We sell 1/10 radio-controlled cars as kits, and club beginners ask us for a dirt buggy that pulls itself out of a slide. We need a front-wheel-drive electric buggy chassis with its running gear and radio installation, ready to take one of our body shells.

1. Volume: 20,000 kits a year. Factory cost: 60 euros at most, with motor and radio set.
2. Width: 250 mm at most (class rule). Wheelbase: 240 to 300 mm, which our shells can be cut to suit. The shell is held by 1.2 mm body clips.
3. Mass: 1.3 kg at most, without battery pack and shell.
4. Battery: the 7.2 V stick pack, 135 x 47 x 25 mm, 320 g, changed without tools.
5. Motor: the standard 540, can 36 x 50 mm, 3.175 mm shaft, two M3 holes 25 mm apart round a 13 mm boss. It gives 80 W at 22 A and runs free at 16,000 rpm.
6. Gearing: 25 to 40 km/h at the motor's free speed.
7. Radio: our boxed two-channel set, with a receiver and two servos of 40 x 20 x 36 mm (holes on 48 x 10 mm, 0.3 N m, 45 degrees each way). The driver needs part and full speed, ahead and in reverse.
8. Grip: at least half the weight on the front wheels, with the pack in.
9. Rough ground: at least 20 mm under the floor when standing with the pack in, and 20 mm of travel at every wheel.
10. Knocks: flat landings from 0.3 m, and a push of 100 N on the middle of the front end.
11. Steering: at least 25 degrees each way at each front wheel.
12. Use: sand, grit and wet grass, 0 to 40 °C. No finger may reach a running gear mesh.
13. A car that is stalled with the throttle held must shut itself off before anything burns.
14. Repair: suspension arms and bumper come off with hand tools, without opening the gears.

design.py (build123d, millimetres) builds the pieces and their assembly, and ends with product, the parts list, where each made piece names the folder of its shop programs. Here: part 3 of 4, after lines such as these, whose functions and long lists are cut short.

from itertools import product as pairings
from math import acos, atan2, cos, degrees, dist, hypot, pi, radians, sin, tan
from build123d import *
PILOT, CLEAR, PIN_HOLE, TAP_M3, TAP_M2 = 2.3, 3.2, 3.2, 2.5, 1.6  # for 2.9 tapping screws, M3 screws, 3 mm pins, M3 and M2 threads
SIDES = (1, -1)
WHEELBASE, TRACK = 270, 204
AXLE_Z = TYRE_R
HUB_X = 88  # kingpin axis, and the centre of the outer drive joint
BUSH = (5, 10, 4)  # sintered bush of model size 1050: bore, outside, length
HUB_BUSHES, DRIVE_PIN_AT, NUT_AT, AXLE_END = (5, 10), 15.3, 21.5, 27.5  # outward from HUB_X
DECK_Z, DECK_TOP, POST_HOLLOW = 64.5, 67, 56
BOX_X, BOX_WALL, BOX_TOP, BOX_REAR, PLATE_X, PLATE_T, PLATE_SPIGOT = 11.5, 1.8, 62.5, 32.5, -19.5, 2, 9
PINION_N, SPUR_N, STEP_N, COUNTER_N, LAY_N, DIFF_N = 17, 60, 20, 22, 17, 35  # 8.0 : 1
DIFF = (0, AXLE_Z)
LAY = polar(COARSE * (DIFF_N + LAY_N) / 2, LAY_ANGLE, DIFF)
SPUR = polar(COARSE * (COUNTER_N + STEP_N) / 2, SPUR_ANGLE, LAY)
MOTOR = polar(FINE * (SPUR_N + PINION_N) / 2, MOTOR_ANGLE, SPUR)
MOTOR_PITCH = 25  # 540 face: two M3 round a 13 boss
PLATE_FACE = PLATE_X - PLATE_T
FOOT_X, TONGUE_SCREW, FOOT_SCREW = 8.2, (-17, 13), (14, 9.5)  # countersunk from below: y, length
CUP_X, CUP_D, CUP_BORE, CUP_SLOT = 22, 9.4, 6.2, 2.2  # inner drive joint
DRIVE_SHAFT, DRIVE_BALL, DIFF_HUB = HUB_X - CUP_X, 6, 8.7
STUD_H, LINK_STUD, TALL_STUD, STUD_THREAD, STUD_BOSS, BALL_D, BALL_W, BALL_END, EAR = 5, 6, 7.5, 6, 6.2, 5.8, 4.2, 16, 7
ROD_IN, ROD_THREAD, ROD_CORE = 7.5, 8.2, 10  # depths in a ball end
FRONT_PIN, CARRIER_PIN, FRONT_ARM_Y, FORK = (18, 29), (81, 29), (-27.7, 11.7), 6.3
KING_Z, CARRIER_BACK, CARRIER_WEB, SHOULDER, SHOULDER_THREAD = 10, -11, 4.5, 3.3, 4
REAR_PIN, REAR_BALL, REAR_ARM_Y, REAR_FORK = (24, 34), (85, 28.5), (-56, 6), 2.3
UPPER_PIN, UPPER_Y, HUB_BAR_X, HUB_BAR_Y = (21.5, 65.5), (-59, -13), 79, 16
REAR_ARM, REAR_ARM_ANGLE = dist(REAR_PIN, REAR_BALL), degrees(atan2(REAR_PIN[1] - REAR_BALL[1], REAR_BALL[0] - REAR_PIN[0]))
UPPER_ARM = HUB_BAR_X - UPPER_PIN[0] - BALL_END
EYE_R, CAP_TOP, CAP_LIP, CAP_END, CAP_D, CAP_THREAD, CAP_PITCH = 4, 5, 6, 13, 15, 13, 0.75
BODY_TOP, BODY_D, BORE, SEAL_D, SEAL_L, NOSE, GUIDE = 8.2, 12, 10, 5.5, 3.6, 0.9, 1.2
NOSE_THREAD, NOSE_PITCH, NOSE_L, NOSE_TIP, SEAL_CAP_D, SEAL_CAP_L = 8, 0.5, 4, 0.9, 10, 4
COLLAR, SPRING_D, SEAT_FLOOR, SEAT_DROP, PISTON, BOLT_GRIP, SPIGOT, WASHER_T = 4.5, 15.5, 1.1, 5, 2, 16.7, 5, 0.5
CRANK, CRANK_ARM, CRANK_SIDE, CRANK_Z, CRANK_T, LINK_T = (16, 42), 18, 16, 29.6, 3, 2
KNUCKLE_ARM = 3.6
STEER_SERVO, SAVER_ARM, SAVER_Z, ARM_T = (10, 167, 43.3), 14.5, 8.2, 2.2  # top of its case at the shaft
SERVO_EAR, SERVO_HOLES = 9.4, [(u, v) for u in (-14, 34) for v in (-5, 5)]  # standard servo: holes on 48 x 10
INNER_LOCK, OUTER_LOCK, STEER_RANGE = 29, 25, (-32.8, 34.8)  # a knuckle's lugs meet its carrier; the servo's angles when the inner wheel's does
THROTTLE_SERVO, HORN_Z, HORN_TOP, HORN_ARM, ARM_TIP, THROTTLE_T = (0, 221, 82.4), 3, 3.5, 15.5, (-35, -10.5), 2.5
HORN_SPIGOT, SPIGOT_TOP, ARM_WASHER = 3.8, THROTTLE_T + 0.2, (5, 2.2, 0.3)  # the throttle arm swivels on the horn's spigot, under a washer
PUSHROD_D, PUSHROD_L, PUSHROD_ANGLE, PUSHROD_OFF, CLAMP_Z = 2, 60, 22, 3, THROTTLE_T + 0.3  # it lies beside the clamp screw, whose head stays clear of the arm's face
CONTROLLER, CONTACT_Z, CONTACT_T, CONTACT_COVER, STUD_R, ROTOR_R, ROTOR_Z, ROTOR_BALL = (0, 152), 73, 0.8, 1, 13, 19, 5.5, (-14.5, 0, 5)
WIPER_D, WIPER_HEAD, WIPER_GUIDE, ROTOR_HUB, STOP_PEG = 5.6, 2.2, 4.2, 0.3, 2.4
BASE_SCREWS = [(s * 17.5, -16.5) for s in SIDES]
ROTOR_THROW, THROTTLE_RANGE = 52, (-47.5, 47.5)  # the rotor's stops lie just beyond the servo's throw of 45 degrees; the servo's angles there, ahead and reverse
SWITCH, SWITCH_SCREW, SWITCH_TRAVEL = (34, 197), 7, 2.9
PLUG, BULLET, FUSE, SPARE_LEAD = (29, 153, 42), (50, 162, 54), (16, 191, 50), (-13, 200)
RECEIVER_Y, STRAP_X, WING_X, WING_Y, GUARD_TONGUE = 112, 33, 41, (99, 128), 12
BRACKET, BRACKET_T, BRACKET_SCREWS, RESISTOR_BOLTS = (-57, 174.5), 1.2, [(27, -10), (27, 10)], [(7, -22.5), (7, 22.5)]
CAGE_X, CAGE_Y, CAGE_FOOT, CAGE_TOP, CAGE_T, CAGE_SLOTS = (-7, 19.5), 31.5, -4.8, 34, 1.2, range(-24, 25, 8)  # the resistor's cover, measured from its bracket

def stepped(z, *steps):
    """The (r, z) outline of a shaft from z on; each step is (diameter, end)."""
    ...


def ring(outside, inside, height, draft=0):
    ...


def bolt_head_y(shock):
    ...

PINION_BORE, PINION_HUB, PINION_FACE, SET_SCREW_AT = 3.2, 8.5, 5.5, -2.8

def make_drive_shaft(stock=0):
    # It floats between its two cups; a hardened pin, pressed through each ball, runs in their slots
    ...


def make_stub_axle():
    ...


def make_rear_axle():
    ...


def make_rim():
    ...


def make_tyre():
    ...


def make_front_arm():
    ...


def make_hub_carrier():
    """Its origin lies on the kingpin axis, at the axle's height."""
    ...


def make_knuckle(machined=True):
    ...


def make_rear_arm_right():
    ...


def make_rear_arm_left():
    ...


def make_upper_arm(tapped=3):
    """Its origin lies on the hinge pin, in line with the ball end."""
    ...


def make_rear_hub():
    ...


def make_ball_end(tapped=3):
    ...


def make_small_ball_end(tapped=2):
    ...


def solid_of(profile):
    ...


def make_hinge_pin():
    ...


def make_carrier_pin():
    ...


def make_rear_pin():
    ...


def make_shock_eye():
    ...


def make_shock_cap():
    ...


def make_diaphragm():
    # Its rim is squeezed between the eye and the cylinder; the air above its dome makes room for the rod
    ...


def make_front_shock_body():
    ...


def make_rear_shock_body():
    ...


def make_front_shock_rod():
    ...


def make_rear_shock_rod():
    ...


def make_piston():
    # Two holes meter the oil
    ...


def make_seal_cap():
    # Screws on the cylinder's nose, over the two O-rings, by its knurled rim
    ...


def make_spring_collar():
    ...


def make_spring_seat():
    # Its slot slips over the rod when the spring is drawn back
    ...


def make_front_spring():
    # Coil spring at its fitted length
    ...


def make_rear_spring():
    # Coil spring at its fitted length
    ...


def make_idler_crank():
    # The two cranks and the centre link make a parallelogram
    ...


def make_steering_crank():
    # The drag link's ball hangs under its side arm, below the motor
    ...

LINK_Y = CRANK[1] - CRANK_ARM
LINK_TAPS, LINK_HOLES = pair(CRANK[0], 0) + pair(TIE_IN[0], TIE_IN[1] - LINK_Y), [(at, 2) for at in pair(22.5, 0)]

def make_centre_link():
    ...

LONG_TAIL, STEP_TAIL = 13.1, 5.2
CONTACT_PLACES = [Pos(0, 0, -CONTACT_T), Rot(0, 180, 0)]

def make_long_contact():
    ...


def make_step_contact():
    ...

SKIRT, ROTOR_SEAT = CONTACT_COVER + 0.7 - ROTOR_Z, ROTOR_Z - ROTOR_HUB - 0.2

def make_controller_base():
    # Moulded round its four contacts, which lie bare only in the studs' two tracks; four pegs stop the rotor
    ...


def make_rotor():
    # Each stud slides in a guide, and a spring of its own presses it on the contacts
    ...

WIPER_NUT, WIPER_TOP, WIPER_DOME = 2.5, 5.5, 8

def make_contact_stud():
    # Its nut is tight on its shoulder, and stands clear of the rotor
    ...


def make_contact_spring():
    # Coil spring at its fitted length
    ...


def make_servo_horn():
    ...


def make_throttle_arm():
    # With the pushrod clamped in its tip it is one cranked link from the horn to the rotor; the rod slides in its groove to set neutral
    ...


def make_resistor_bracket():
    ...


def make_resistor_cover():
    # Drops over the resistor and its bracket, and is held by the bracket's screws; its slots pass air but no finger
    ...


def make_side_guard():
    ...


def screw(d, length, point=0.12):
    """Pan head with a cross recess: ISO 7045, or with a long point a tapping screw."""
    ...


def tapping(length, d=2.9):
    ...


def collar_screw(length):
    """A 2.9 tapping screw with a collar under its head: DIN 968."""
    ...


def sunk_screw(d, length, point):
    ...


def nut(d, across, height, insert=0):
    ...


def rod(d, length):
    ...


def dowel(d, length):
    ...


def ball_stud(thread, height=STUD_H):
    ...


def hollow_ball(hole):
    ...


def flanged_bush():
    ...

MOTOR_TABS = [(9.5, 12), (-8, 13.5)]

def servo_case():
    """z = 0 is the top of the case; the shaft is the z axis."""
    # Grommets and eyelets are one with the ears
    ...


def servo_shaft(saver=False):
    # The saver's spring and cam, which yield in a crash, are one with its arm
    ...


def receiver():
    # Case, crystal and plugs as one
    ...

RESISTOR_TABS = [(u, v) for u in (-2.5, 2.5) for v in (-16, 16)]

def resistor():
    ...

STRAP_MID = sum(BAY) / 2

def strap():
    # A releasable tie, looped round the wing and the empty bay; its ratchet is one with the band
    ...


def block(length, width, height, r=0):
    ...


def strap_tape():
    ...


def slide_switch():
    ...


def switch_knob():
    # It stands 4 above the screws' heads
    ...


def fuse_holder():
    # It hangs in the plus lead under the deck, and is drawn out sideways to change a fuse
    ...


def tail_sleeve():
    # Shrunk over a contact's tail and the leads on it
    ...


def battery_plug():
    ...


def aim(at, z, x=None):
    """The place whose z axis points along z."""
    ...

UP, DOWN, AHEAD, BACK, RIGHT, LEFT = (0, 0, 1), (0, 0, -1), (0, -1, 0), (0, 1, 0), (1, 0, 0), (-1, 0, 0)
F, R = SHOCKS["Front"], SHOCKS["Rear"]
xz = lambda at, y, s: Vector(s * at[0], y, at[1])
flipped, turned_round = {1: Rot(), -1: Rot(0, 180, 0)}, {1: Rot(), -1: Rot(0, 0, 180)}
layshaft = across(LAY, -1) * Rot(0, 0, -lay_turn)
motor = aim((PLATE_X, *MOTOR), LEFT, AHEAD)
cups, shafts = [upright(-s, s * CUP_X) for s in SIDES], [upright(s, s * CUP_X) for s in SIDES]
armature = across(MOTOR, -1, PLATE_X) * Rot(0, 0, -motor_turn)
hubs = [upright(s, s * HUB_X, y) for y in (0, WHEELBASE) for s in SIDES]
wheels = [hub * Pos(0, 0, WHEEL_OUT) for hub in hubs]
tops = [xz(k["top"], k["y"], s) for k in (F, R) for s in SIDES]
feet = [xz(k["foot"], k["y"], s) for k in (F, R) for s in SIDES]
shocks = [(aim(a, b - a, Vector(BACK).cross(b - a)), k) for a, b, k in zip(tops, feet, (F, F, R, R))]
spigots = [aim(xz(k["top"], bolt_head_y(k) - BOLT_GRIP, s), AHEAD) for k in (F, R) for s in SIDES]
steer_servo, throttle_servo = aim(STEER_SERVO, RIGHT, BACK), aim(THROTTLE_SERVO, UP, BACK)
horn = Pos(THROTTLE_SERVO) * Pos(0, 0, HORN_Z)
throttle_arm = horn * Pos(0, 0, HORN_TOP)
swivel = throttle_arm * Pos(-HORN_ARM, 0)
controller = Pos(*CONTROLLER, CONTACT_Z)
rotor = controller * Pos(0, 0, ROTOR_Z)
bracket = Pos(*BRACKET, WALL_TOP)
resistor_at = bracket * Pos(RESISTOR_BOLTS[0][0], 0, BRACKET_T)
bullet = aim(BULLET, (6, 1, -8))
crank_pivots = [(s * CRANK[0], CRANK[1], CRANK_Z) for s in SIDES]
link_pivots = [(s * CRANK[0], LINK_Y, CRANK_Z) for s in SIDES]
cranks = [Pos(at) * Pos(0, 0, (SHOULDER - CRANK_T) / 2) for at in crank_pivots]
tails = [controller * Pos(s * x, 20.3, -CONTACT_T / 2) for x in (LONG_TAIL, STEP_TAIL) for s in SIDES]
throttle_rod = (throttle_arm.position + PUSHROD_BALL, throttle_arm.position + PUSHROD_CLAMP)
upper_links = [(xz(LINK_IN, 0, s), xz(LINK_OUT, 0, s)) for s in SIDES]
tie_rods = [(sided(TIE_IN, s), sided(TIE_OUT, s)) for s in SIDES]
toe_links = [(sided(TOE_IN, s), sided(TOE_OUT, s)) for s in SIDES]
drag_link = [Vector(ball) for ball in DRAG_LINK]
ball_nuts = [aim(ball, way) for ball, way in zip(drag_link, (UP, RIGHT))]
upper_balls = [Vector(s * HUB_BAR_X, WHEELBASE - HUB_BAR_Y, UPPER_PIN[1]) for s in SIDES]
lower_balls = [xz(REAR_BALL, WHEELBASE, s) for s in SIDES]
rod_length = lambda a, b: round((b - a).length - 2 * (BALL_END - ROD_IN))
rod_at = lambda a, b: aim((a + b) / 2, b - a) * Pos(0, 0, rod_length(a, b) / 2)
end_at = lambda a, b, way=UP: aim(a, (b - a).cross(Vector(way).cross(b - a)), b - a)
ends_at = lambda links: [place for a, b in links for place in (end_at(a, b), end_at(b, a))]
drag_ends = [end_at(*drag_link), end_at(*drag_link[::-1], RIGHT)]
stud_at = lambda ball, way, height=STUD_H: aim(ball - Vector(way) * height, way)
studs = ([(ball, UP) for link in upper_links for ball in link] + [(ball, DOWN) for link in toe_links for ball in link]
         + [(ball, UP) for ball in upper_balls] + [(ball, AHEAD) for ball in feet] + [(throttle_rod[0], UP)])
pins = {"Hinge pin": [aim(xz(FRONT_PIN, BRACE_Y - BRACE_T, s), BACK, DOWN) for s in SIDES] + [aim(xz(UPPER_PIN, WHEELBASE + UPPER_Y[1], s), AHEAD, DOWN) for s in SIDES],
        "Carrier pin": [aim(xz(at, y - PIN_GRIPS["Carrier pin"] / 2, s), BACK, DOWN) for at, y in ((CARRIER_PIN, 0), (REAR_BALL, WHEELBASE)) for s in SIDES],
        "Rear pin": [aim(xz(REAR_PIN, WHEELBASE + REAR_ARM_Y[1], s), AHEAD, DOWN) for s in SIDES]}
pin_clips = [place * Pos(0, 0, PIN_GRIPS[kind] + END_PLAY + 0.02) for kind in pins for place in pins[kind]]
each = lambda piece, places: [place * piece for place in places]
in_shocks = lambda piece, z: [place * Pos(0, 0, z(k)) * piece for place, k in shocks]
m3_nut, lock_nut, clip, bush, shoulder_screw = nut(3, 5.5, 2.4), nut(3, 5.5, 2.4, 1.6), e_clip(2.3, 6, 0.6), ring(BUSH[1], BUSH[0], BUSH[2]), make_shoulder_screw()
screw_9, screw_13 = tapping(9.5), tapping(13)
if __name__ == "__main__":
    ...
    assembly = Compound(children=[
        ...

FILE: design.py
        *each(make_drive_shaft(), shafts),  # Drive shaft
        *each(dowel(2, 10), [place * aim((-5, 0, z), RIGHT) for place in shafts for z in (0, DRIVE_SHAFT)]),  # Shaft pin
        *each(make_stub_axle(), hubs[:2]),  # Stub axle
        *each(make_rear_axle(), hubs[2:]),  # Rear axle
        *each(flanged_bush(), [hub * aim((0, 0, z), way) for hub in hubs[:2] for z, way in ((HUB_BUSHES[0], UP), (HUB_BUSHES[1] + BUSH[2], DOWN))]),  # Knuckle bush
        *each(bush, [hub * Pos(0, 0, z) for hub in hubs[2:] for z in HUB_BUSHES]),  # Wheel bush
        *each(dowel(2, 10), [hub * aim((-5, 0, DRIVE_PIN_AT), RIGHT) for hub in hubs]),  # Drive pin
        *each(make_rim(), wheels),  # Rim
        *each(make_tyre(), wheels),  # Tyre
        *each(nut(4, 7, 3.2, 1.8), [hub * Pos(0, 0, NUT_AT) for hub in hubs]),  # Wheel nut
        *each(make_front_arm(), [Pos(xz(FRONT_PIN, 0, s)) * flipped[s] for s in SIDES]),  # Front arm
        *each(make_hub_carrier(), [Pos(s * HUB_X, 0, AXLE_Z) * turned_round[s] for s in SIDES]),  # Hub carrier
        *each(make_knuckle(), [Pos(s * HUB_X, 0, AXLE_Z) * flipped[s] for s in SIDES]),  # Knuckle

        Pos(xz(REAR_PIN, WHEELBASE, 1)) * Rot(0, REAR_ARM_ANGLE, 0) * make_rear_arm_right(),  # Rear arm right-1
        Pos(xz(REAR_PIN, WHEELBASE, -1)) * Rot(0, -REAR_ARM_ANGLE, 0) * make_rear_arm_left(),  # Rear arm left-1
        *each(make_upper_arm(), [Pos(xz(UPPER_PIN, WHEELBASE - HUB_BAR_Y, s)) * flipped[s] for s in SIDES]),  # Upper arm
        *each(make_rear_hub(), [Pos(s * HUB_X, WHEELBASE, AXLE_Z) * turned_round[s] for s in SIDES]),  # Rear hub
        *each(hollow_ball(3.1), [aim(ball, BACK) for ball in lower_balls]),  # Pivot ball
        *each(make_hinge_pin(), pins["Hinge pin"]),  # Hinge pin
        *each(make_carrier_pin(), pins["Carrier pin"]),  # Carrier pin
        *each(make_rear_pin(), pins["Rear pin"]),  # Rear pin
        *each(clip, pin_clips),  # Pin clip
        *each(shoulder_screw, [aim((s * HUB_X, 0, AXLE_Z + up * KING_Z), (0, 0, up)) for s in SIDES for up in SIDES] + [Pos(at) for at in crank_pivots + link_pivots] + [controller * Pos(0, 0, ROTOR_SEAT)]),  # Shoulder screw
        *each(m3_nut, [aim(Vector(at) - (0, 0, 1.5), DOWN, RIGHT) for at in crank_pivots] + [controller * aim((0, 0, ROTOR_SEAT - 1.5), DOWN, RIGHT)]),  # Pivot nut
        *each(nut(3, 5.5, 1.5), [aim(Vector(at) - (0, 0, LINK_T), DOWN) for at in link_pivots]),  # Link nut
        *each(ball_stud(STUD_THREAD), [stud_at(*stud) for stud in studs]),  # Ball stud
        *each(ball_stud(5, LINK_STUD), [stud_at(link[0], UP, LINK_STUD) for link in tie_rods]),  # Link ball stud
        *each(m3_nut, [aim(link[0] - (0, 0, LINK_STUD + LINK_T), DOWN) for link in tie_rods]),  # Stud nut
        *each(ball_stud(8, TALL_STUD), [stud_at(link[1], DOWN, TALL_STUD) for link in tie_rods]),  # Tall ball stud
        *each(lock_nut, [Pos(link[1]) * Pos(0, 0, TALL_STUD + KNUCKLE_ARM) for link in tie_rods]),  # Knuckle nut
        *each(make_ball_end(), ends_at(upper_links + tie_rods + toe_links) + [aim(ball, UP, (-s, 0, 0)) for ball, s in zip(upper_balls, SIDES)] + [aim(b, BACK, a - b) for a, b in zip(tops, feet)] + drag_ends),  # Ball end
        *each(rod(3, rod_length(*upper_links[0])), [rod_at(*link) for link in upper_links]),  # Upper link rod
        *each(rod(3, rod_length(*tie_rods[0])), [rod_at(*link) for link in tie_rods]),  # Tie rod
        *each(rod(3, rod_length(*toe_links[0])), [rod_at(*link) for link in toe_links]),  # Toe rod
        *each(rod(3, 2 * ROD_IN), [aim(ball - (s * (BALL_END - ROD_IN), 0, 0), (s, 0, 0)) for ball, s in zip(upper_balls, SIDES)]),  # Camber stud
        *in_shocks(make_shock_eye(), lambda k: 0),  # Shock eye
        *in_shocks(make_shock_cap(), lambda k: 0),  # Shock cap
        *in_shocks(make_diaphragm(), lambda k: 0),  # Diaphragm
        *in_shocks(make_front_shock_body(), lambda k: 0)[:2],  # Front shock body
        *in_shocks(make_rear_shock_body(), lambda k: 0)[2:],  # Rear shock body
        *in_shocks(make_seal_cap(), lambda k: k["nose"]),  # Seal cap
        *each(Torus(2.25, 0.75), [place * Pos(0, 0, k["floor"] + GUIDE + SEAL_L * part) for place, k in shocks for part in (0.25, 0.75)]),  # O-ring
        *in_shocks(make_front_shock_rod(), lambda k: k["piston"])[:2],  # Front shock rod
        *in_shocks(make_rear_shock_rod(), lambda k: k["piston"])[2:],  # Rear shock rod
        *in_shocks(make_piston(), lambda k: k["piston"]),  # Piston
        *in_shocks(clip, lambda k: k["floor"] - 0.6),  # Piston clip
        *each(make_spring_collar(), [place * Pos(0, 0, CAP_END + COLLAR * n) for place, k in shocks for n in range(k["collars"])]),  # Spring collar
        *in_shocks(make_front_spring(), lambda k: k["spring_top"])[:2],  # Front spring
        *in_shocks(make_rear_spring(), lambda k: k["spring_top"])[2:],  # Rear spring
        *in_shocks(make_spring_seat(), lambda k: k["seat"]),  # Spring seat
        *each(screw(3, 22), [aim(xz(k["top"], bolt_head_y(k), s), BACK) for k in (F, R) for s in SIDES]),  # Shock bolt

        *each(ring(7, CLEAR, WASHER_T), spigots),  # Shock washer
        *each(lock_nut, [place * Pos(0, 0, WASHER_T) for place in spigots]),  # Shock nut
        cranks[0] * make_steering_crank(),  # Steering crank-1
        cranks[1] * make_idler_crank(),  # Idler crank-1
        Pos(0, LINK_Y, CRANK_Z - LINK_T) * make_centre_link(),  # Centre link-1
        rod_at(*drag_link) * rod(3, rod_length(*drag_link)),  # Drag rod-1
        *each(hollow_ball(3), ball_nuts),  # Ball nut
        *each(sunk_screw(3, 6, 0.4), [place * Pos(0, 0, BALL_W / 2 + ARM_T) for place in ball_nuts]),  # Drag link screw
        steer_servo * servo_case(),  # Steering servo-1
        steer_servo * servo_shaft(saver=True),  # Servo saver-1
        *each(screw(3, 10), [steer_servo * Pos(*at, 2.5 - SERVO_EAR) for at in SERVO_HOLES]),  # Servo bolt
        *each(lock_nut, [steer_servo * aim((*at, -SERVO_EAR - 3.45), DOWN) for at in SERVO_HOLES]),  # Servo nut
        throttle_servo * servo_case(),  # Throttle servo-1
        throttle_servo * servo_shaft(),  # Throttle shaft-1
        *each(screw_9, [throttle_servo * Pos(*at, 2.5 - SERVO_EAR) for at in SERVO_HOLES]),  # Servo screw
        horn * make_servo_horn(),  # Servo horn-1
        horn * Pos(0, 0, HORN_TOP) * tapping(6.5, 2.2),  # Horn screw-1
        throttle_arm * make_throttle_arm(),  # Throttle arm-1
        swivel * Pos(0, 0, SPIGOT_TOP) * ring(*ARM_WASHER),  # Arm washer-1
        swivel * Pos(0, 0, SPIGOT_TOP + ARM_WASHER[2]) * screw(2, 8),  # Arm screw-1
        horn * aim((-HORN_ARM, 0, 1), DOWN) * nut(2, 4, 1.6),  # Arm nut-1
        end_at(*throttle_rod) * make_small_ball_end(),  # Small ball end-1
        end_at(*throttle_rod) * aim((BALL_END - ROD_THREAD, 0, 0), LEFT) * rod(PUSHROD_D, PUSHROD_L),  # Throttle rod-1
        throttle_arm * Pos(*ARM_TIP, CLAMP_Z) * collar_screw(6.5),  # Rod screw-1
        controller * make_controller_base(),  # Controller base-1
        *each(make_long_contact(), [controller * place for place in CONTACT_PLACES]),  # Long contact
        *each(make_step_contact(), [controller * place for place in CONTACT_PLACES]),  # Step contact
        *each(tail_sleeve(), tails),  # Tail sleeve
        *each(screw_13, [controller * Pos(*at, CONTACT_COVER) for at in BASE_SCREWS]),  # Base screw
        rotor * make_rotor(),  # Rotor-1
        *each(make_contact_stud(), [rotor * Pos(0, s * STUD_R) for s in SIDES]),  # Contact stud
        *each(make_contact_spring(), [rotor * Pos(0, s * STUD_R, WIPER_HEAD - ROTOR_Z) for s in SIDES]),  # Contact spring
        *each(m3_nut, [rotor * Pos(0, s * STUD_R, WIPER_NUT) for s in SIDES]),  # Contact nut
        rotor * Pos(0, 0, 2) * ring(9, 4.3, 0.8),  # Rotor washer-1
        Pos(0, RECEIVER_Y, DECK_TOP) * block(36, 26, 1),  # Foam tape-1
        Pos(0, RECEIVER_Y, DECK_TOP + 1) * receiver(),  # Receiver-1
        bracket * make_resistor_bracket(),  # Resistor bracket-1
        bracket * make_resistor_cover(),  # Resistor cover-1
        *each(screw_9, [bracket * Pos(*at, BRACKET_T + CAGE_T) for at in BRACKET_SCREWS]),  # Bracket screw
        resistor_at * resistor(),  # Resistor-1
        *each(screw(3, 6), [bracket * Pos(*at, BRACKET_T + 1) for at in RESISTOR_BOLTS]),  # Resistor bolt
        *each(m3_nut, [bracket * aim((*at, 0), DOWN) for at in RESISTOR_BOLTS]),  # Resistor nut
        *each(strap(), [Pos(s * STRAP_X, STRAP_MID) * turned_round[-s] for s in SIDES]),  # Battery strap
        *each(strap_tape(), [Pos(s * STRAP_X, RECEIVER_Y + 1, DECK_TOP) for s in SIDES]),  # Strap tape
        Pos(*SWITCH, DECK_Z) * slide_switch(),  # Switch-1
        Pos(*SWITCH, DECK_Z - 3) * switch_knob(),  # Switch knob-1
        *each(screw_9, [Pos(SWITCH[0], SWITCH[1] + s * SWITCH_SCREW, DECK_TOP) for s in SIDES]),  # Switch screw
        Pos(PLUG) * battery_plug(),  # Battery plug-1
        Pos(FUSE) * fuse_holder(),  # Fuse holder-1
        bullet * solid_of(stepped(-4, (5, -1), (6.5, 0), (5, 5), (2, 11))),  # Bullet plug-1
        *each(make_side_guard(), [Pos(s * WING_X, sum(WING_Y) / 2, DECK_Z - 0.6) * flipped[s] for s in SIDES]),  # Side guard
    ])

    def named(name, *numbers):
        return [f"{name}-{n}" for n in numbers]

    def made(material, finish, *names, **more):
        return {name: {"folder": name.lower().replace(" ", "_"), "material": material, "finish": finish, **more} for name in names}

    def bought(what, finish, *names, **more):
        return {name: {"bought": what, "finish": finish, **more} for name in names}

    def thread(d, z0, z1, male=True, pitch=None):
        return {"male": male, "d": d, "pitch": pitch or {2: 0.4, 3: 0.5, 4: 0.7}[d], "from": [0, 0, z0], "to": [0, 0, z1]}

    def tapped(d, a, b):
        return {**thread(d, 0, 0, False), "from": a, "to": b}

    def body_threads(shock):
        return [thread(CAP_THREAD, BODY_TOP, CAP_END - 0.2, True, CAP_PITCH), thread(NOSE_THREAD, shock["nose"] - SEAL_CAP_L, shock["nose"] - NOSE - NOSE_TIP, True, NOSE_PITCH)]

    def joint(name, kind, on, at, axis, **more):
        return {"name": name, "type": kind, "on": on, "moves": name, "at": at, "axis": axis, **more}

    def pinned(a, b, at, axis, *bearings):
        """A pin closes a loop at each of its bearings, which lie so far along it."""
        return [{"between": [a, b], "at": Vector(at) + Vector(axis) * k, "axis": axis} for k in bearings]

    def put(copies, way=UP, travel=40, **more):
        return {"put": copies.split(", ") if isinstance(copies, str) else copies, **({"path": way} if isinstance(way, list) else {"from": way, "travel": travel}), **more}

    def group(name, first, *steps):
        return {"group": name, "steps": [{"put": first.split(", ")}, *steps]}

    def cable(d, colour, *points):
        """Each point is (x, y, z) on the frame, or (body, (x, y, z))."""
        points = [(p[0], Vector(p[1])) if len(tuple(p)) == 2 else ("frame", Vector(p)) for p in points]
        ways = [(points[min(k + 1, len(points) - 1)][1] - points[max(k - 1, 0)][1]).normalized() for k in range(len(points))]
        return {"d": d, "finish": f"{colour} plastic", "through": [[body, at, way] for (body, at), way in zip(points, ways)]}

    BLACK, STEEL, DARK = "black plastic", "zinc steel", "blackened steel"
    MOTOR_UNIT, SERVO_UNIT = "540 brushed motor 7.2 V 80 W with suppressor", "standard servo 40 x 20 x 36, 4.8 V, 0.3 N m"
    pieces = {
        **made("PA6-GF30", BLACK, "Chassis", "Deck", "Gearbox right", "Gearbox left", "Front tower", "Rear tower", "Body mount", "Front arm", "Hub carrier", "Rear arm right", "Rear arm left", "Steering crank", "Idler crank", "Resistor cover"),
        **made("PA6-GF30", BLACK, "Upper arm", threads=[tapped(3, (UPPER_ARM, 0, 0), (UPPER_ARM - ROD_THREAD, 0, 0))]),
        **made("PA6", BLACK, "Bumper", "Bumper tongue", "Rear hub", "Throttle arm", "Shock eye", "Spring collar", "Spring seat", "Counter gear"),
        **made("PA6", BLACK, "Ball end", threads=[tapped(3, (BALL_END, 0, 0), (BALL_END - ROD_THREAD, 0, 0))]),
        **made("PA6", BLACK, "Small ball end", threads=[tapped(2, (BALL_END, 0, 0), (BALL_END - ROD_THREAD, 0, 0))]),
        **made("PA6", "#d8cc28 plastic", "Rim"), **made("PA6", "#c01e22 plastic", "Brace collar"), **made("PA6", "white plastic", "Servo horn"),
        **made("acetal (POM)", BLACK, "Spur gear"), **made("acetal (POM)", "white plastic", "Diff case", "Diff lid", "Piston"),
        **made("PBT-GF30", BLACK, "Controller base", "Rotor"), **made("ABS", "#e3d9a8 plastic", "Side guard"), **made("PC", "clear #3d3229", "Gear cover"),
        **made("rubber NR", "black rubber", "Tyre"), **made("rubber NBR", "black rubber", "Grease cap"), **made("silicone", "black rubber", "Diaphragm"), **made("zinc", "zinc", "Side gear", "Planet gear"),
        **made("zinc", "zinc", "Knuckle", threads=[tapped(3, (0, 0, s * KING_Z), (0, 0, s * (KING_Z - SHOULDER_THREAD))) for s in SIDES]),
        **made("aluminium 5052-H32", "aluminium", "Brace", "Motor plate", "Motor guard"),
        **made("aluminium 5052-H32", "aluminium", "Centre link", threads=[tapped(3, (*at, 0), (*at, LINK_T)) for at in LINK_TAPS]),
        **made("aluminium 6061-T6", "aluminium", "Shock cap", threads=[thread(CAP_THREAD, CAP_LIP + 1.5, CAP_END, False, CAP_PITCH)]),
        **made("aluminium 6061-T6", "black anodised", "Seal cap", threads=[thread(NOSE_THREAD, -SEAL_CAP_L, -NOSE - NOSE_TIP, False, NOSE_PITCH)]),
        **made("aluminium 6061-T6", "black anodised", "Front shock body", threads=body_threads(F)), **made("aluminium 6061-T6", "black anodised", "Rear shock body", threads=body_threads(R)),
        **made("galvanised steel DX51D", STEEL, "Resistor bracket"), **made("brass C260", "brass", "Long contact", "Step contact"),
        **made("brass C260", "brass", "Contact stud", threads=[thread(3, WIPER_NUT + 0.5, WIPER_TOP)]),
        **made("steel C45", DARK, "Pinion", threads=[tapped(3, (PINION_HUB / 2, 0, SET_SCREW_AT), (PINION_BORE / 2, 0, SET_SCREW_AT))]),
        **made("steel C45", DARK, "Layshaft"), **made("bolt steel 23MnB4", DARK, "Drive cup"), **made("alloy steel 42CrMo4", DARK, "Drive shaft"),
        **made("bolt steel 23MnB4", DARK, "Stub axle", "Rear axle", threads=[thread(4, NUT_AT - 1, AXLE_END)]),
        **made("bolt steel 23MnB4", STEEL, "Hinge pin", "Carrier pin", "Rear pin"), **made("bolt steel 23MnB4", DARK, "Gear post", threads=[thread(4, -6.5, -0.7)]),
        **made("bolt steel 23MnB4", DARK, "Shoulder screw", threads=[thread(3, -SHOULDER_THREAD, -0.5)]),
        **made("stainless steel 304", "stainless steel", "Front shock rod", threads=[thread(3, F["rod"] - ROD_IN, F["rod"])]),
        **made("stainless steel 304", "stainless steel", "Rear shock rod", threads=[thread(3, R["rod"] - ROD_IN, R["rod"])]),
        **made("stainless steel 304", "stainless steel", "Contact spring"), **made("spring steel", "brass", "Front spring"), **made("spring steel", STEEL, "Rear spring"),
        **bought("TAPPING 2.9x13", DARK, "Brace screw", "Rear tower screw", "Base screw"),

        **{name: {"bought": f"countersunk tapping screw 2.9 x {length}, ISO 7050", "finish": DARK, "material": "steel", "threads": [thread(2.9, -1.7, -length, pitch=-1.1)]}
           for name, (y, length) in (("Tongue screw", TONGUE_SCREW), ("Gearbox screw", FOOT_SCREW))},
        **bought("tapping screw with collar 2.9 x 6.5, DIN 968", DARK, "Rod screw", material="steel", threads=[thread(2.9, 0, -6.5, pitch=-1.1)]),
        **bought("countersunk screw M3 x 6, ISO 7046", DARK, "Drag link screw", material="steel", threads=[thread(3, -1.7, -6)]),
        **bought("TAPPING 2.9x9.5", DARK, "Deck screw", "Front tower screw", "Mount screw", "Plate screw", "Servo screw", "Guard screw", "Bracket screw", "Switch screw"),
        **bought("TAPPING 2.2x9.5", DARK, "Diff screw"), **bought("TAPPING 2.2x6.5", DARK, "Horn screw"), **bought("ISO7045 M2x8", STEEL, "Arm screw"), **bought("ISO4032 M2", STEEL, "Arm nut"),
        **bought("ISO7045 M3x6", DARK, "Motor screw", "Resistor bolt"), **bought("ISO7045 M3x10", DARK, "Servo bolt"), **bought("ISO7045 M3x12", DARK, "Bumper bolt"), **bought("ISO7045 M3x22", DARK, "Shock bolt"),
        **bought("ISO7045 M3x25", DARK, "Nose bolt"), **bought("ISO7045 M3x35", DARK, "Plate bolt"), **bought("ISO4026 M3x3", DARK, "Set screw"),
        **bought("ISO10511 M3", DARK, "Bumper nut", "Knuckle nut", "Shock nut", "Servo nut"),
        # Plain nuts, kingpins, motor screws and the set screw go on with thread lock, which isn't listed
        **bought("ISO4032 M3", DARK, "Pivot nut", "Stud nut", "Gearbox nut", "Resistor nut"), **bought("ISO4032 M3", "brass", "Contact nut"), **bought("ISO4035 M3", DARK, "Link nut"),
        **bought("ISO4032 M4", STEEL, "Post nut"), **bought("ISO10511 M4", STEEL, "Wheel nut"), **bought("DIN6799 2.3", DARK, "Pin clip", "Piston clip"), **bought("DIN6799 4", DARK, "Layshaft clip", "Cup clip"),
        **bought("ISO2338 2x10", "steel", "Layshaft pin", "Drive pin"), **bought("ISO2338 3x22", "steel", "Cross shaft"), **bought("hardened dowel pin 2 m6 x 10, ISO 8734", "steel", "Shaft pin", material="steel"),
        **bought("ISO7089 M3", DARK, "Shock washer"), **bought("ISO7089 M4", STEEL, "Rotor washer"), **bought("ISO7089 M2", STEEL, "Arm washer"), **bought("ORING 3x1.5", "red rubber", "O-ring", material="silicone"),
        **bought(f"ROD M3x{rod_length(*upper_links[0])}", DARK, "Upper link rod"), **bought(f"ROD M3x{rod_length(*tie_rods[0])}", DARK, "Tie rod"),
        **bought(f"ROD M3x{rod_length(*toe_links[0])}", DARK, "Toe rod"), **bought("ROD M3x15", DARK, "Camber stud"),
        **bought(f"hard-drawn pushrod {PUSHROD_D} x {PUSHROD_L}, threaded M2 at one end", "steel", "Throttle rod", material="steel", threads=[thread(2, 0, -ROD_THREAD)]),
        **bought(f"ROD M3x{rod_length(*drag_link)}", DARK, "Drag rod"),
        **bought("oil-filled sintered bush 5 x 10 x 4", "bronze", "Gearbox bush", "Wheel bush", material="sintered bronze"), **bought("oil-filled sintered bush 6 x 9 x 4", "bronze", "Spur bush", material="sintered bronze"),
        **bought("oil-filled sintered bush 5 x 8 x 4, flange 10 x 1", "bronze", "Knuckle bush", material="sintered bronze"),
        **bought("pivot ball 5.8, bored 3.1", "steel", "Pivot ball", material="steel"),
        **bought("ball nut 5.8, M3", "steel", "Ball nut", material="steel", threads=[thread(3, -BALL_W / 2, BALL_W / 2, False)]),
        **bought("ball stud 5.8, 6 high, M3 x 5", "steel", "Link ball stud", material="steel", threads=[thread(3, 0, -5)]),
        **bought("ball stud 5.8, thread-forming M3 x 6", "steel", "Ball stud", material="steel", threads=[thread(3, 0, -STUD_THREAD, pitch=-0.5)]),
        **bought("ball stud 5.8 with a long neck, M3 x 8", "steel", "Tall ball stud", material="steel", threads=[thread(3, 0, -8)]),
        **bought("R-clip 1 mm", "steel", "Cover clip", material="spring steel", flexible=True),
        **bought(MOTOR_UNIT, "steel", "Motor", grams=160, threads=[tapped(3, (0, s * MOTOR_PITCH / 2, 0), (0, s * MOTOR_PITCH / 2, -6)) for s in SIDES]),
        **bought(MOTOR_UNIT, "steel", "Motor shaft", grams=3),
        **bought(SERVO_UNIT + ", with sprung saver", BLACK, "Steering servo", grams=37), **bought(SERVO_UNIT + ", with sprung saver", BLACK, "Servo saver", grams=5),
        **bought(SERVO_UNIT, BLACK, "Throttle servo", grams=37), **bought(SERVO_UNIT, "white plastic", "Throttle shaft", material="acetal (POM)", grams=1),
        **bought("two-channel 27 MHz receiver with battery eliminator, 7.2 V", BLACK, "Receiver", grams=18), **bought("double-sided foam tape 1 mm", "black rubber", "Foam tape", material="foam"),
        **bought("twin ceramic resistor 2 x 0.3 ohm 20 W with thermal cut-out 150 C", "#ece8da paint", "Resistor", material="ceramic", grams=26),
        **bought("slide switch 12 V 3 A", BLACK, "Switch", grams=2.5), **bought("slide switch 12 V 3 A", BLACK, "Switch knob", grams=0.2),
        **bought("adhesive-lined heat-shrink sleeve 6.4", BLACK, "Tail sleeve", material="PVC", flexible=True), **bought("two-pole plug for a 7.2 V pack, 30 A", "white plastic", "Battery plug", grams=3),
        **bought("bullet plug with sleeve", "#c01e22 plastic", "Bullet plug", grams=1), **bought("two-way in-line holder with mini blade fuses 32 V, 25 A and 2 A", BLACK, "Fuse holder", grams=6),
        **bought("releasable cable tie 7.5 mm", BLACK, "Battery strap", material="PA6", flexible=True), **bought("PVC tape", "white plastic", "Strap tape", material="PVC", flexible=True),
    }

    bodies = {"frame": ["Chassis-1"], "motor": ["Motor shaft-1", "Pinion-1", "Set screw-1"], "spur": ["Spur gear-1", *named("Spur bush", 1, 2)],
              "layshaft": ["Layshaft-1", "Layshaft pin-1", "Counter gear-1", "Layshaft clip-1"], "diff": ["Diff case-1", "Diff lid-1", "Cross shaft-1", *named("Diff screw", 1, 2), *named("Planet gear", 1, 2)],
              "steering": ["Servo saver-1", "Ball nut-2", "Drag link screw-2"], "drag link": ["Drag rod-1", *named("Ball end", 19, 20)],
              "crank 1": ["Steering crank-1", "Ball nut-1", "Drag link screw-1"], "crank 2": ["Idler crank-1"],
              "centre link": ["Centre link-1", *named("Shoulder screw", 7, 8), *named("Link nut", 1, 2), *named("Link ball stud", 1, 2), *named("Stud nut", 1, 2)],
              "throttle": ["Throttle shaft-1", "Servo horn-1", "Horn screw-1", "Arm washer-1", "Arm screw-1", "Arm nut-1"],
              "throttle rod": ["Throttle arm-1", "Throttle rod-1", "Rod screw-1", "Small ball end-1"], "switch": ["Switch knob-1"],
              "rotor": ["Rotor-1", "Ball stud-15", *named("Contact stud", 1, 2), *named("Contact spring", 1, 2), *named("Contact nut", 1, 2)]}
    at_rest, bump = {f"shock {n}": 0 for n in range(1, 5)}, {f"shock {n}": k["stroke"] for n, (place, k) in enumerate(shocks, 1)}

    joints = [joint("motor", "hinge", "frame", (0, *MOTOR), RIGHT), joint("spur", "hinge", "frame", (PLATE_FACE - 6, *SPUR), RIGHT), joint("layshaft", "hinge", "frame", (0, *LAY), RIGHT),
              joint("diff", "hinge", "frame", (0, *DIFF), RIGHT),
              joint("steering", "hinge", "frame", STEER_SERVO, RIGHT, range=STEER_RANGE, after=at_rest, holds_by=["Servo saver-1", "Steering servo-1"]),
              joint("drag link", "ball", "steering", drag_link[1], drag_link[0] - drag_link[1]),
              joint("switch", "slide", "frame", (*SWITCH, DECK_Z - 1.5), BACK, range=[0, SWITCH_TRAVEL], holds_by=["Switch knob-1", "Switch-1"]),
              joint("crank 1", "ball", "drag link", drag_link[0], UP), joint("crank 2", "hinge", "frame", crank_pivots[1], UP),
              joint("centre link", "hinge", "crank 1", link_pivots[0], UP),
              joint("throttle", "hinge", "frame", THROTTLE_SERVO, UP, range=THROTTLE_RANGE, holds_by=["Throttle shaft-1", "Throttle servo-1"]),
              joint("throttle rod", "hinge", "throttle", (swivel * Pos(0, 0, THROTTLE_T / 2)).position, UP), joint("rotor", "ball", "throttle rod", throttle_rod[0], UP)]
    loops = [*pinned("frame", "crank 1", crank_pivots[0], UP, 0.5, 2.5), *pinned("centre link", "crank 2", link_pivots[1], UP, 0), *pinned("frame", "rotor", rotor.position, UP, 0, 2)]
    couples = [{"follows": "spur", "drive": "motor", "ratio": -PINION_N / SPUR_N, "between": ["Spur gear-1", "Pinion-1"]},
               {"follows": "layshaft", "drive": "spur", "ratio": -STEP_N / COUNTER_N, "between": ["Counter gear-1", "Spur gear-1"]},
               {"follows": "diff", "drive": "layshaft", "ratio": -LAY_N / DIFF_N, "between": ["Diff case-1", "Layshaft-1"]}]
    joins = [["Foam tape-1", "Deck-1", "glue"], ["Receiver-1", "Foam tape-1", "glue"], ["Grease cap-1", "Gearbox right-1", "snap"],
             ["Cover clip-1", "Gear post-1", "clamp"], ["Small ball end-1", "Ball stud-15", "snap"]]
    stops = [{"joint": "throttle", "at": end, "between": ["Rotor-1", "Controller base-1"]} for end in THROTTLE_RANGE]
    stops += [{"joint": "steering", "at": end, "between": [f"Knuckle-{n}", f"Hub carrier-{n}"]} for n, end in zip((2, 1), STEER_RANGE)]
    springs = []
    for n, s in enumerate(SIDES, 1):
        a, b, hand, lift = 2 * n - 1, 2 * n, ("right", "left")[n - 1], (0, -s, 0)
        bodies |= {f"cup {n}": [f"Side gear-{n}", f"Drive cup-{n}", f"Cup clip-{n}"], f"shaft {n}": [f"Drive shaft-{n}", *named("Shaft pin", a, b)],
                   f"front arm {n}": [f"Front arm-{n}", f"Ball stud-{10 + n}", f"Carrier pin-{n}", f"Pin clip-{4 + n}"], f"carrier {n}": [f"Hub carrier-{n}", f"Ball stud-{b}"],
                   f"knuckle {n}": [f"Knuckle-{n}", *named("Knuckle bush", a, b), *named("Shoulder screw", a, b), f"Tall ball stud-{n}", f"Knuckle nut-{n}"],
                   f"link {n}": [f"Upper link rod-{n}", *named("Ball end", a, b)], f"tie rod {n}": [f"Tie rod-{n}", *named("Ball end", 4 + a, 4 + b)],
                   f"rear arm {n}": [f"Rear arm {hand}-1", f"Ball stud-{12 + n}", f"Pivot ball-{n}", f"Carrier pin-{2 + n}", f"Pin clip-{6 + n}"],
                   f"upper arm {n}": [f"Upper arm-{n}", f"Camber stud-{n}", f"Ball end-{12 + n}"],
                   f"hub {n}": [f"Rear hub-{n}", *named("Wheel bush", a, b), *named("Ball stud", 4 + b, 8 + n)], f"toe link {n}": [f"Toe rod-{n}", *named("Ball end", 8 + a, 8 + b)]}
        centre = (s * HUB_X, 0, AXLE_Z)
        (link_in, link_out), (tie_in, tie_out), (toe_in, toe_out) = upper_links[n - 1], tie_rods[n - 1], toe_links[n - 1]
        joints += [joint(f"cup {n}", "hinge", "frame", (s * BOX_X, *DIFF), RIGHT),
                   joint(f"link {n}", "ball", "frame", link_in, link_out - link_in), joint(f"carrier {n}", "ball", f"link {n}", link_out, UP),
                   joint(f"front arm {n}", "hinge", f"carrier {n}", xz(CARRIER_PIN, 0, s), lift),
                   joint(f"tie rod {n}", "ball", "centre link", tie_in, tie_out - tie_in), joint(f"knuckle {n}", "ball", f"tie rod {n}", tie_out, UP),
                   joint(f"toe link {n}", "ball", "frame", toe_in, toe_out - toe_in), joint(f"hub {n}", "ball", f"toe link {n}", toe_out, UP),
                   joint(f"rear arm {n}", "ball", f"hub {n}", lower_balls[n - 1], BACK), joint(f"upper arm {n}", "ball", f"hub {n}", upper_balls[n - 1], UP),
                   joint(f"wheel {n}", "hinge", f"knuckle {n}", centre, RIGHT), joint(f"wheel {n + 2}", "hinge", f"hub {n}", hubs[n + 1].position, RIGHT),
                   joint(f"shaft {n}", "ball", f"wheel {n}", centre, RIGHT)]  # it floats in both cups, and its pins carry the torque
        couples += [{"follows": f"cup {n}", "drive": "diff", "ratio": 1, "between": [f"Side gear-{n}", f"Planet gear-{n}"]},
                    {"follows": f"wheel {n}", "drive": f"cup {n}", "ratio": 1, "between": [f"Shaft pin-{a}", f"Drive cup-{n}"]}]
        loops += [*pinned("frame", f"front arm {n}", xz(FRONT_PIN, 0, s), BACK, FRONT_ARM_Y[0] + 4, FRONT_ARM_Y[1] - 4), *pinned(f"carrier {n}", f"knuckle {n}", centre, UP, KING_Z + 1.5, -KING_Z - 1.5),
                  *pinned("frame", f"rear arm {n}", xz(REAR_PIN, WHEELBASE, s), BACK, REAR_ARM_Y[0] + 4, REAR_ARM_Y[1] - 4),
                  *pinned("frame", f"upper arm {n}", xz(UPPER_PIN, WHEELBASE, s), BACK, UPPER_Y[0] + 4, UPPER_Y[1] - 4),
                  {"between": [f"cup {n}", f"shaft {n}"], "type": "slot", "at": (s * CUP_X, *DIFF), "axis": UP, "along": RIGHT}]
        seats = {"Gearbox bush": f"Gearbox {hand}-1", "Knuckle bush": f"Knuckle-{n}", "Wheel bush": f"Rear hub-{n}", "Shaft pin": f"Drive shaft-{n}"}
        joins += [[copy, seat, "press"] for name, seat in seats.items() for copy in named(name, a, b)] + [[f"Spur bush-{n}", "Spur gear-1", "press"]]
        for kind, sleeve in (("Long", n), ("Step", 2 + n)):
            joins += [[f"{kind} contact-{n}", "Controller base-1", "overmould"], [f"Tail sleeve-{sleeve}", f"{kind} contact-{n}", "glue"]]
        joins += [[f"Side guard-{n}", "Deck-1", "glue"], [f"Strap tape-{n}", f"Battery strap-{n}", "glue"], [f"Strap tape-{n}", "Deck-1", "glue"]]
        joins += [[f"Ball end-{end}", f"Ball stud-{stud}", "snap"] for end, stud in ((a, a), (b, b), (8 + a, 4 + a), (8 + b, 4 + b), (12 + n, 8 + n), (14 + n, 10 + n), (16 + n, 12 + n))]
        joins += [[f"Ball end-{4 + a}", f"Link ball stud-{n}", "snap"], [f"Ball end-{4 + b}", f"Tall ball stud-{n}", "snap"], [f"Ball end-{18 + n}", f"Ball nut-{n}", "snap"],
                  [f"Rear hub-{n}", f"Pivot ball-{n}", "snap"]]

    sub_assemblies = []
    for n, (place, k) in enumerate(shocks, 1):
        end, m, down = ("Front", "Rear")[n > 2], (n - 1) % 2 + 1, (feet[n - 1] - tops[n - 1]).normalized()
        body, piston_rod, spring, arm = f"{end} shock body-{m}", f"{end} shock rod-{m}", f"{end} spring-{m}", f"{end.lower()} arm {m}"
        collars, axle = named("Spring collar", *([n] if n < 3 else [2 * n - 3, 2 * n - 2])), f"{('Stub', 'Rear')[n > 2]} axle-{m}"
        bodies |= {f"shock {n}": [body, f"Shock eye-{n}", f"Shock cap-{n}", f"Diaphragm-{n}", f"Seal cap-{n}", *named("O-ring", 2 * n - 1, 2 * n), *collars],
                   f"rod {n}": [piston_rod, f"Piston-{n}", f"Piston clip-{n}", f"Spring seat-{n}", f"Ball end-{14 + n}", spring],
                   f"wheel {n}": [axle, f"Drive pin-{n}", f"Rim-{n}", f"Tyre-{n}", f"Wheel nut-{n}"]}
        joints += [joint(f"rod {n}", "ball", arm, feet[n - 1], down),
                   joint(f"shock {n}", "slide", f"rod {n}", tops[n - 1] + down * k["floor"], down, range=[0, k["stroke"]], after={"steering": 0}, holds_by="load")]  # its spring returns it
        loops += pinned("frame", f"shock {n}", tops[n - 1], BACK, -2, 2)
        stops += [{"joint": f"shock {n}", "at": 0, "between": [f"Piston clip-{n}", body]}, {"joint": f"shock {n}", "at": k["stroke"], "between": [f"Spring seat-{n}", f"Seal cap-{n}"]}]
        springs.append({"copy": spring, "from": [f"shock {n}", tops[n - 1] + down * k["spring_top"]], "to": [f"rod {n}", tops[n - 1] + down * (k["spring_top"] + k["spring"])]})
        joins.append([f"Tyre-{n}", f"Rim-{n}", "glue"])
        clip_way = (place * Pos(-1, 0, 0)).position - place.position
        sub_assemblies += [group(f"piston {n}", piston_rod, put(f"Piston-{n}", down, 60), put(f"Piston clip-{n}", clip_way, 8)),
                           # The cylinder is filled with silicone oil before the diaphragm goes in; the oil isn't listed
                           group(f"shock {n}", body, *[put(piece, down, 10) for piece in (*named("O-ring", 2 * n - 1, 2 * n), f"Seal cap-{n}")],
                                 put(f"@piston {n}", -down, 70), put(f"Ball end-{14 + n}", down, 70),
                                 *[put(piece, -down, 70) for piece in (f"Diaphragm-{n}", f"Shock eye-{n}", f"Shock cap-{n}")],
                                 *[put(piece, down, 70) for piece in (*collars, spring)],
                                 put(f"Spring seat-{n}", [down * -(SEAT_DROP + 0.3), clip_way * -16])),
                           group(f"wheel {n}", f"Rim-{n}", put(f"Tyre-{n}", (SIDES[m - 1], 0, 0)))]

    def link_group(name, rod_, ends, link):
        return group(name, rod_, put(ends[0], link[0] - link[1], 10), put(ends[1], link[1] - link[0], 10))

    order = [*sub_assemblies,
             group("diff", "Diff case-1", put("Side gear-2", RIGHT), group("planets", "Cross shaft-1", put("Planet gear-1", UP, 12), put("Planet gear-2", DOWN, 12)), put("@planets", RIGHT),
                   put("Side gear-1", RIGHT), put("Diff lid-1", RIGHT), put(named("Diff screw", 1, 2), RIGHT)),
             group("right half", "Gearbox right-1", put(named("Gearbox bush", 1, 2), LEFT, 20), put("Drive cup-1", RIGHT), put("Cup clip-1", [(0, 0, -7), (-20, 0, 0)]), put("Grease cap-1")),
             group("spur", "Spur gear-1", put("Spur bush-1", RIGHT), put("Spur bush-2", LEFT)),
             group("gearbox", "Gearbox left-1", put(named("Gearbox bush", 3, 4), RIGHT, 25), put("Drive cup-2", LEFT), put("Cup clip-2", [(0, 0, -7), (20, 0, 0)]),
                   put("@diff", RIGHT), put("Layshaft-1", RIGHT), put("@right half", RIGHT),
                   put("Motor plate-1", LEFT), put(["Nose bolt-1", *named("Plate bolt", 1, 2)], LEFT), put(named("Gearbox nut", 1, 2, 3), RIGHT, 10),
                   put("Layshaft pin-1", (layshaft * Pos(1, 0, 0)).position - layshaft.position, 12), put("Counter gear-1", LEFT), put("Layshaft clip-1", [layshaft.position - (layshaft * Pos(1.2, 0, 0)).position, (-6, 0, 0)]),
                   put("@spur", LEFT), put("Gear post-1", LEFT), put("Post nut-1", [(4.8, 0, 0), (0, 15, 0)]),
                   put("Motor-1, Motor shaft-1", RIGHT), put(named("Motor screw", 1, 2), LEFT), put("Pinion-1", LEFT), put("Set screw-1", (armature * Pos(1, 0, 0)).position - armature.position, 5),
                   put("Brace-1", AHEAD), put(named("Brace collar", 1, 2), AHEAD), put(named("Brace screw", 1, 2), AHEAD)),
             {"put": ["Chassis-1"]}, group("resistor", "Resistor bracket-1", put("Resistor-1"), put(named("Resistor bolt", 1, 2)), put(named("Resistor nut", 1, 2), DOWN)),
             put("@resistor"), put("Resistor cover-1"), put(named("Bracket screw", 1, 2)),
             group("drag link", "Drag rod-1", put("Ball end-19", drag_link[0] - drag_link[1], 10), put("Ball end-20", drag_link[1] - drag_link[0], 10), put("Ball nut-1"), put("Ball nut-2", RIGHT)),
             group("steering", "Centre link-1", put("Steering crank-1, Idler crank-1"), put(named("Shoulder screw", 7, 8) + named("Link ball stud", 1, 2)), put(named("Link nut", 1, 2) + named("Stud nut", 1, 2), DOWN),
                   put("@drag link", DOWN), put("Drag link screw-1"), put("Steering servo-1, Servo saver-1", [(4, 0, 0), (0, 0, 45)]), put("Drag link screw-2", RIGHT)),
             put("@steering", UP, 45), put(named("Pivot nut", 1, 2), DOWN, 10), put(named("Shoulder screw", 5, 6)), put(named("Servo bolt", 1, 2, 3, 4), RIGHT, 12), put(named("Servo nut", 1, 2, 3, 4), LEFT, 6),
             put("@gearbox"), put(named("Gearbox screw", 1, 2), DOWN), put("Front arm-1", RIGHT), put("Front arm-2", LEFT), put(named("Hinge pin", 1, 2), AHEAD, 50), put(named("Pin clip", 1, 2), UP, 3),
             put("Front tower-1"), put(named("Front tower screw", 1, 2), AHEAD, 12),
             put("Deck-1"), put("Rear tower-1"), put(named("Deck screw", *range(1, 7)) + named("Rear tower screw", 1, 2), UP, 14), put("Plate screw-1", LEFT), put("Motor guard-1"), put("Guard screw-1")]
    for n, s in enumerate(SIDES, 1):
        a, b, hand, out = 2 * n - 1, 2 * n, ("right", "left")[n - 1], (s, 0, 0)
        order += [put(f"Ball stud-{10 + n}", AHEAD, 8), group(f"shaft {n}", f"Drive shaft-{n}", put(named("Shaft pin", a, b), UP, 12)), put(f"@shaft {n}", out),
                  link_group(f"tie rod {n}", f"Tie rod-{n}", named("Ball end", 4 + a, 4 + b), tie_rods[n - 1]), put(f"@tie rod {n}", [(0, 0, 4.5), (s * 20, 0, 0)]),
                  group(f"knuckle {n}", f"Knuckle-{n}", put(f"Knuckle bush-{a}", (-s, 0, 0)), put(f"Knuckle bush-{b}", out), put(f"Stub axle-{n}", (-s, 0, 0)), put(f"Drive pin-{n}", UP, 12)),
                  group(f"carrier {n}", f"Hub carrier-{n}", put(f"@knuckle {n}", out), put(f"Shoulder screw-{a}"), put(f"Shoulder screw-{b}", DOWN), put(f"Ball stud-{b}")),
                  put(f"@carrier {n}", out), put(f"Carrier pin-{n}", AHEAD, 30), put(f"Pin clip-{4 + n}", UP, 3), put(f"Tall ball stud-{n}", DOWN, 22), put(f"Knuckle nut-{n}", UP, 8), put(f"Ball stud-{a}", UP, 8),
                  link_group(f"link {n}", f"Upper link rod-{n}", named("Ball end", a, b), upper_links[n - 1]), put(f"@link {n}", UP, 8),
                  put(f"Rear arm {hand}-1", out), put(f"Rear pin-{n}", BACK, 66), put(f"Pin clip-{8 + n}", UP, 3), put(f"Ball stud-{12 + n}", AHEAD, 8),
                  group(f"hub {n}", f"Rear hub-{n}", put(f"Wheel bush-{a}", (-s, 0, 0)), put(f"Wheel bush-{b}", out), put(f"Rear axle-{n}", (-s, 0, 0)), put(f"Drive pin-{2 + n}", UP, 12),
                        put(f"Ball stud-{8 + n}"), put(f"Ball stud-{4 + b}", DOWN), put(f"Pivot ball-{n}", AHEAD, 8)),
                  put(f"@hub {n}", out), put(f"Carrier pin-{2 + n}", AHEAD, 30), put(f"Pin clip-{6 + n}", UP, 3), put(f"Ball stud-{4 + a}", DOWN, 10),
                  link_group(f"toe link {n}", f"Toe rod-{n}", named("Ball end", 8 + a, 8 + b), toe_links[n - 1]), put(f"@toe link {n}", DOWN, 8), put(f"@shock {n}", AHEAD, 20), put(f"@shock {2 + n}", [(0, -12, 0), (0, 0, 60)]),
                  group(f"upper arm {n}", f"Upper arm-{n}", put(f"Camber stud-{n}", out), put(f"Ball end-{12 + n}", out)), put(f"@upper arm {n}"), put(f"Hinge pin-{2 + n}", BACK, 50), put(f"Pin clip-{2 + n}", UP, 8)]

    order += [put(named("Shock bolt", 1, 2, 3, 4), BACK, 22), put(named("Shock washer", 1, 2, 3, 4), AHEAD, 6), put(named("Shock nut", 1, 2, 3, 4), AHEAD, 6), put("Gear cover-1", LEFT, 20), put("Cover clip-1", BACK, 22),
              group("bumper", "Bumper tongue-1", put("Bumper-1", AHEAD), put(named("Bumper bolt", 1, 2), AHEAD), put(named("Bumper nut", 1, 2), BACK)), put("@bumper", DOWN), put(named("Tongue screw", 1, 2), DOWN),
              put("Throttle servo-1, Throttle shaft-1", UP, 60), put(named("Servo screw", 1, 2, 3, 4), UP, 12), put("Body mount-1", AHEAD, 8), put("Mount screw-1", BACK),
              group("rotor", "Rotor-1", put(named("Contact spring", 1, 2), DOWN), put(named("Contact stud", 1, 2), DOWN), put(named("Contact nut", 1, 2)), put("Ball stud-15")),
              # The base isn't put on its contacts but moulded round them, and the switch grease in its tracks isn't listed
              group("controller", "Long contact-1, Long contact-2, Step contact-1, Step contact-2", put("Controller base-1", DOWN), put("Pivot nut-3", DOWN), put("@rotor"), put("Rotor washer-1"), put("Shoulder screw-9"),
                    put(named("Tail sleeve", 1, 2, 3, 4), BACK)),
              put("@controller"), put(named("Base screw", 1, 2)),
              group("pushrod", "Throttle rod-1", put("Small ball end-1", throttle_rod[0] - throttle_rod[1], 10)), group("throttle rod", "Throttle arm-1", put("@pushrod"), put("Rod screw-1")),
              group("horn", "Servo horn-1", put("@throttle rod"), put("Arm washer-1"), put("Arm screw-1"), put("Arm nut-1", DOWN)),
              put("@horn"), put("Horn screw-1"),
              put("Foam tape-1"), put("Receiver-1"), put(named("Side guard", 1, 2), DOWN, 10), {"put": named("Battery strap", 1, 2), "in_place": "threaded"}, put(named("Strap tape", 1, 2)),
              put("Fuse holder-1", RIGHT), put("Switch-1, Switch knob-1", [(0, 0, -9.5), (30, 0, 0)]), put(named("Switch screw", 1, 2)), put("Battery plug-1, Bullet plug-1", RIGHT)]
    for n in range(1, 5):
        order += [put(f"@wheel {n}", (SIDES[(n - 1) % 2], 0, 0)), put(f"Wheel nut-{n}", (SIDES[(n - 1) % 2], 0, 0))]

    # Leads: they are soldered to the studs, tails and tabs, and the rotor's two hang in slack loops; no joins are listed for them
    plus, minus = (("rotor", (rotor * Pos(0, s * STUD_R, WIPER_TOP)).position) for s in SIDES)
    long_tail, step_tail = ({s: [(s * x, CONTROLLER[1] + y, CONTACT_Z) for y in (41, 33, 26)] for s in SIDES} for x in (LONG_TAIL, STEP_TAIL))  # in through the sleeve
    tab = [[(resistor_at * Pos(*at, z)).position for z in (28.5, 32.5, 37.5)] for at in RESISTOR_TABS]  # each lead rises through a slot of the cover
    terminal = [(motor * Pos(*at, -51)).position for at in MOTOR_TABS]
    socket_at = lambda k, y: (-17.5 + 2.5 * k, RECEIVER_Y + y, DECK_TOP + 17)  # each socket's pins: signal, plus, minus
    cables = [cable(3.2, "red", Vector(PLUG) + (0, 6, 3.2), (28, 167, 48), (22, 174, 53), Vector(FUSE) + (0, -11, 2)),
              cable(3.2, "red", plus, (15, 168, 90), (30, 176, 83), (42, 178, 66), (40, 188, 50), (30, 205, 48), (20, 208, 50), Vector(FUSE) + (0, 11, 1)),
              cable(3.2, "black", minus, (5, 154, 93), (18, 175, 89), (35, 181, 78), (46, 179, 60), (41, 171, 43), Vector(PLUG) + (0, 6, -3.2)),
              cable(3, "red", terminal[1], (28, 68, 76), (28, 77, 84), (36, 84, 78), (41, 86, 62), (35, 84, 50), (25, 88, 59), (23.5, 100, 61), (23.5, 135, 61), (24.5, 165, 62), (24, 180, 71), (20, 196, 72), *long_tail[1]),
              cable(2.6, "#d9d6c0", terminal[0], (33.5, 57, 61), (31, 74, 56), (12, 80, 60), (0, 100, 61), (-10, 150, 61), (-24, 172, 62), (-25, 187, 69), (-19, 197, 71), *long_tail[-1]),
              # The loose lead is a spare for a motor with bullet sockets: it carries no current, and its other end is parked in a hole of the deck
              cable(3, "red", (*SPARE_LEAD, DECK_Z), (*SPARE_LEAD, 73), (-7, 202, 81), (8, 201, 83), (22, 190, 81), (33, 170, 73), (43, 162, 63), (bullet * Pos(0, 0, -4)).position),
              cable(1.8, "yellow", *tab[3], (-39, 198, 75), (-31, 204, 77), (-24, 208, 79), (-14, 208, 82), (-5, 205, 82), (3, 200, 76), *step_tail[1]),
              cable(1.8, "red", *tab[2], (-42, 167, 73), (-38, 181, 71), (-33, 198, 71), (-18, 204, 71), (7, 201, 71), *long_tail[1]),
              cable(1.8, "red", *tab[1], (-46, 199, 71), (-37, 202, 71), (-27, 204, 75), (-17, 205, 79), (-8, 199, 76), *step_tail[-1]),
              cable(1.8, "black", *tab[0], (-47, 170, 76), (-37, 183, 77), (-28, 191, 75), (-18, 197, 75), *long_tail[-1]),
              # The radio has the 2 A fuse to itself, and steers on when the motor's blows
              cable(1.3, "red", Vector(FUSE) + (0, 11, 4), (21, 205, 54), (25, 198, 56), (SWITCH[0] - 4, SWITCH[1] - 3, DECK_Z - 6)),
              cable(1.3, "red", (SWITCH[0] - 4, SWITCH[1] + 3, DECK_Z - 6), (22, 205, 61), (0, 205, 60), (-22, 202, 63), (-17, 203, 84), (-17, 188, 94), (-14, 165, 97), (1, 149, 98), (13, 141, 96), (13, 130, 94), (2, 124, 95), (-10, 125, 91), socket_at(1, 13.3)),
              cable(1.3, "black", minus, (8, 140, 92), (12, 131, 95), (2, 125.5, 96), (-9, 126, 91), socket_at(2, 13.3)),
              cable(1.2, "white", (22.5, RECEIVER_Y - 13, 75), (29, 106, 74), (30, 129, 72), (26, 152, 71), (27, 176, 69), (28, 192, 69), (29, 204, 72), (23, 210, 74), (14, 205, 70), (3, 197, 68.5), (-8, 197, 68.5))]  # the aerial, whose end is free
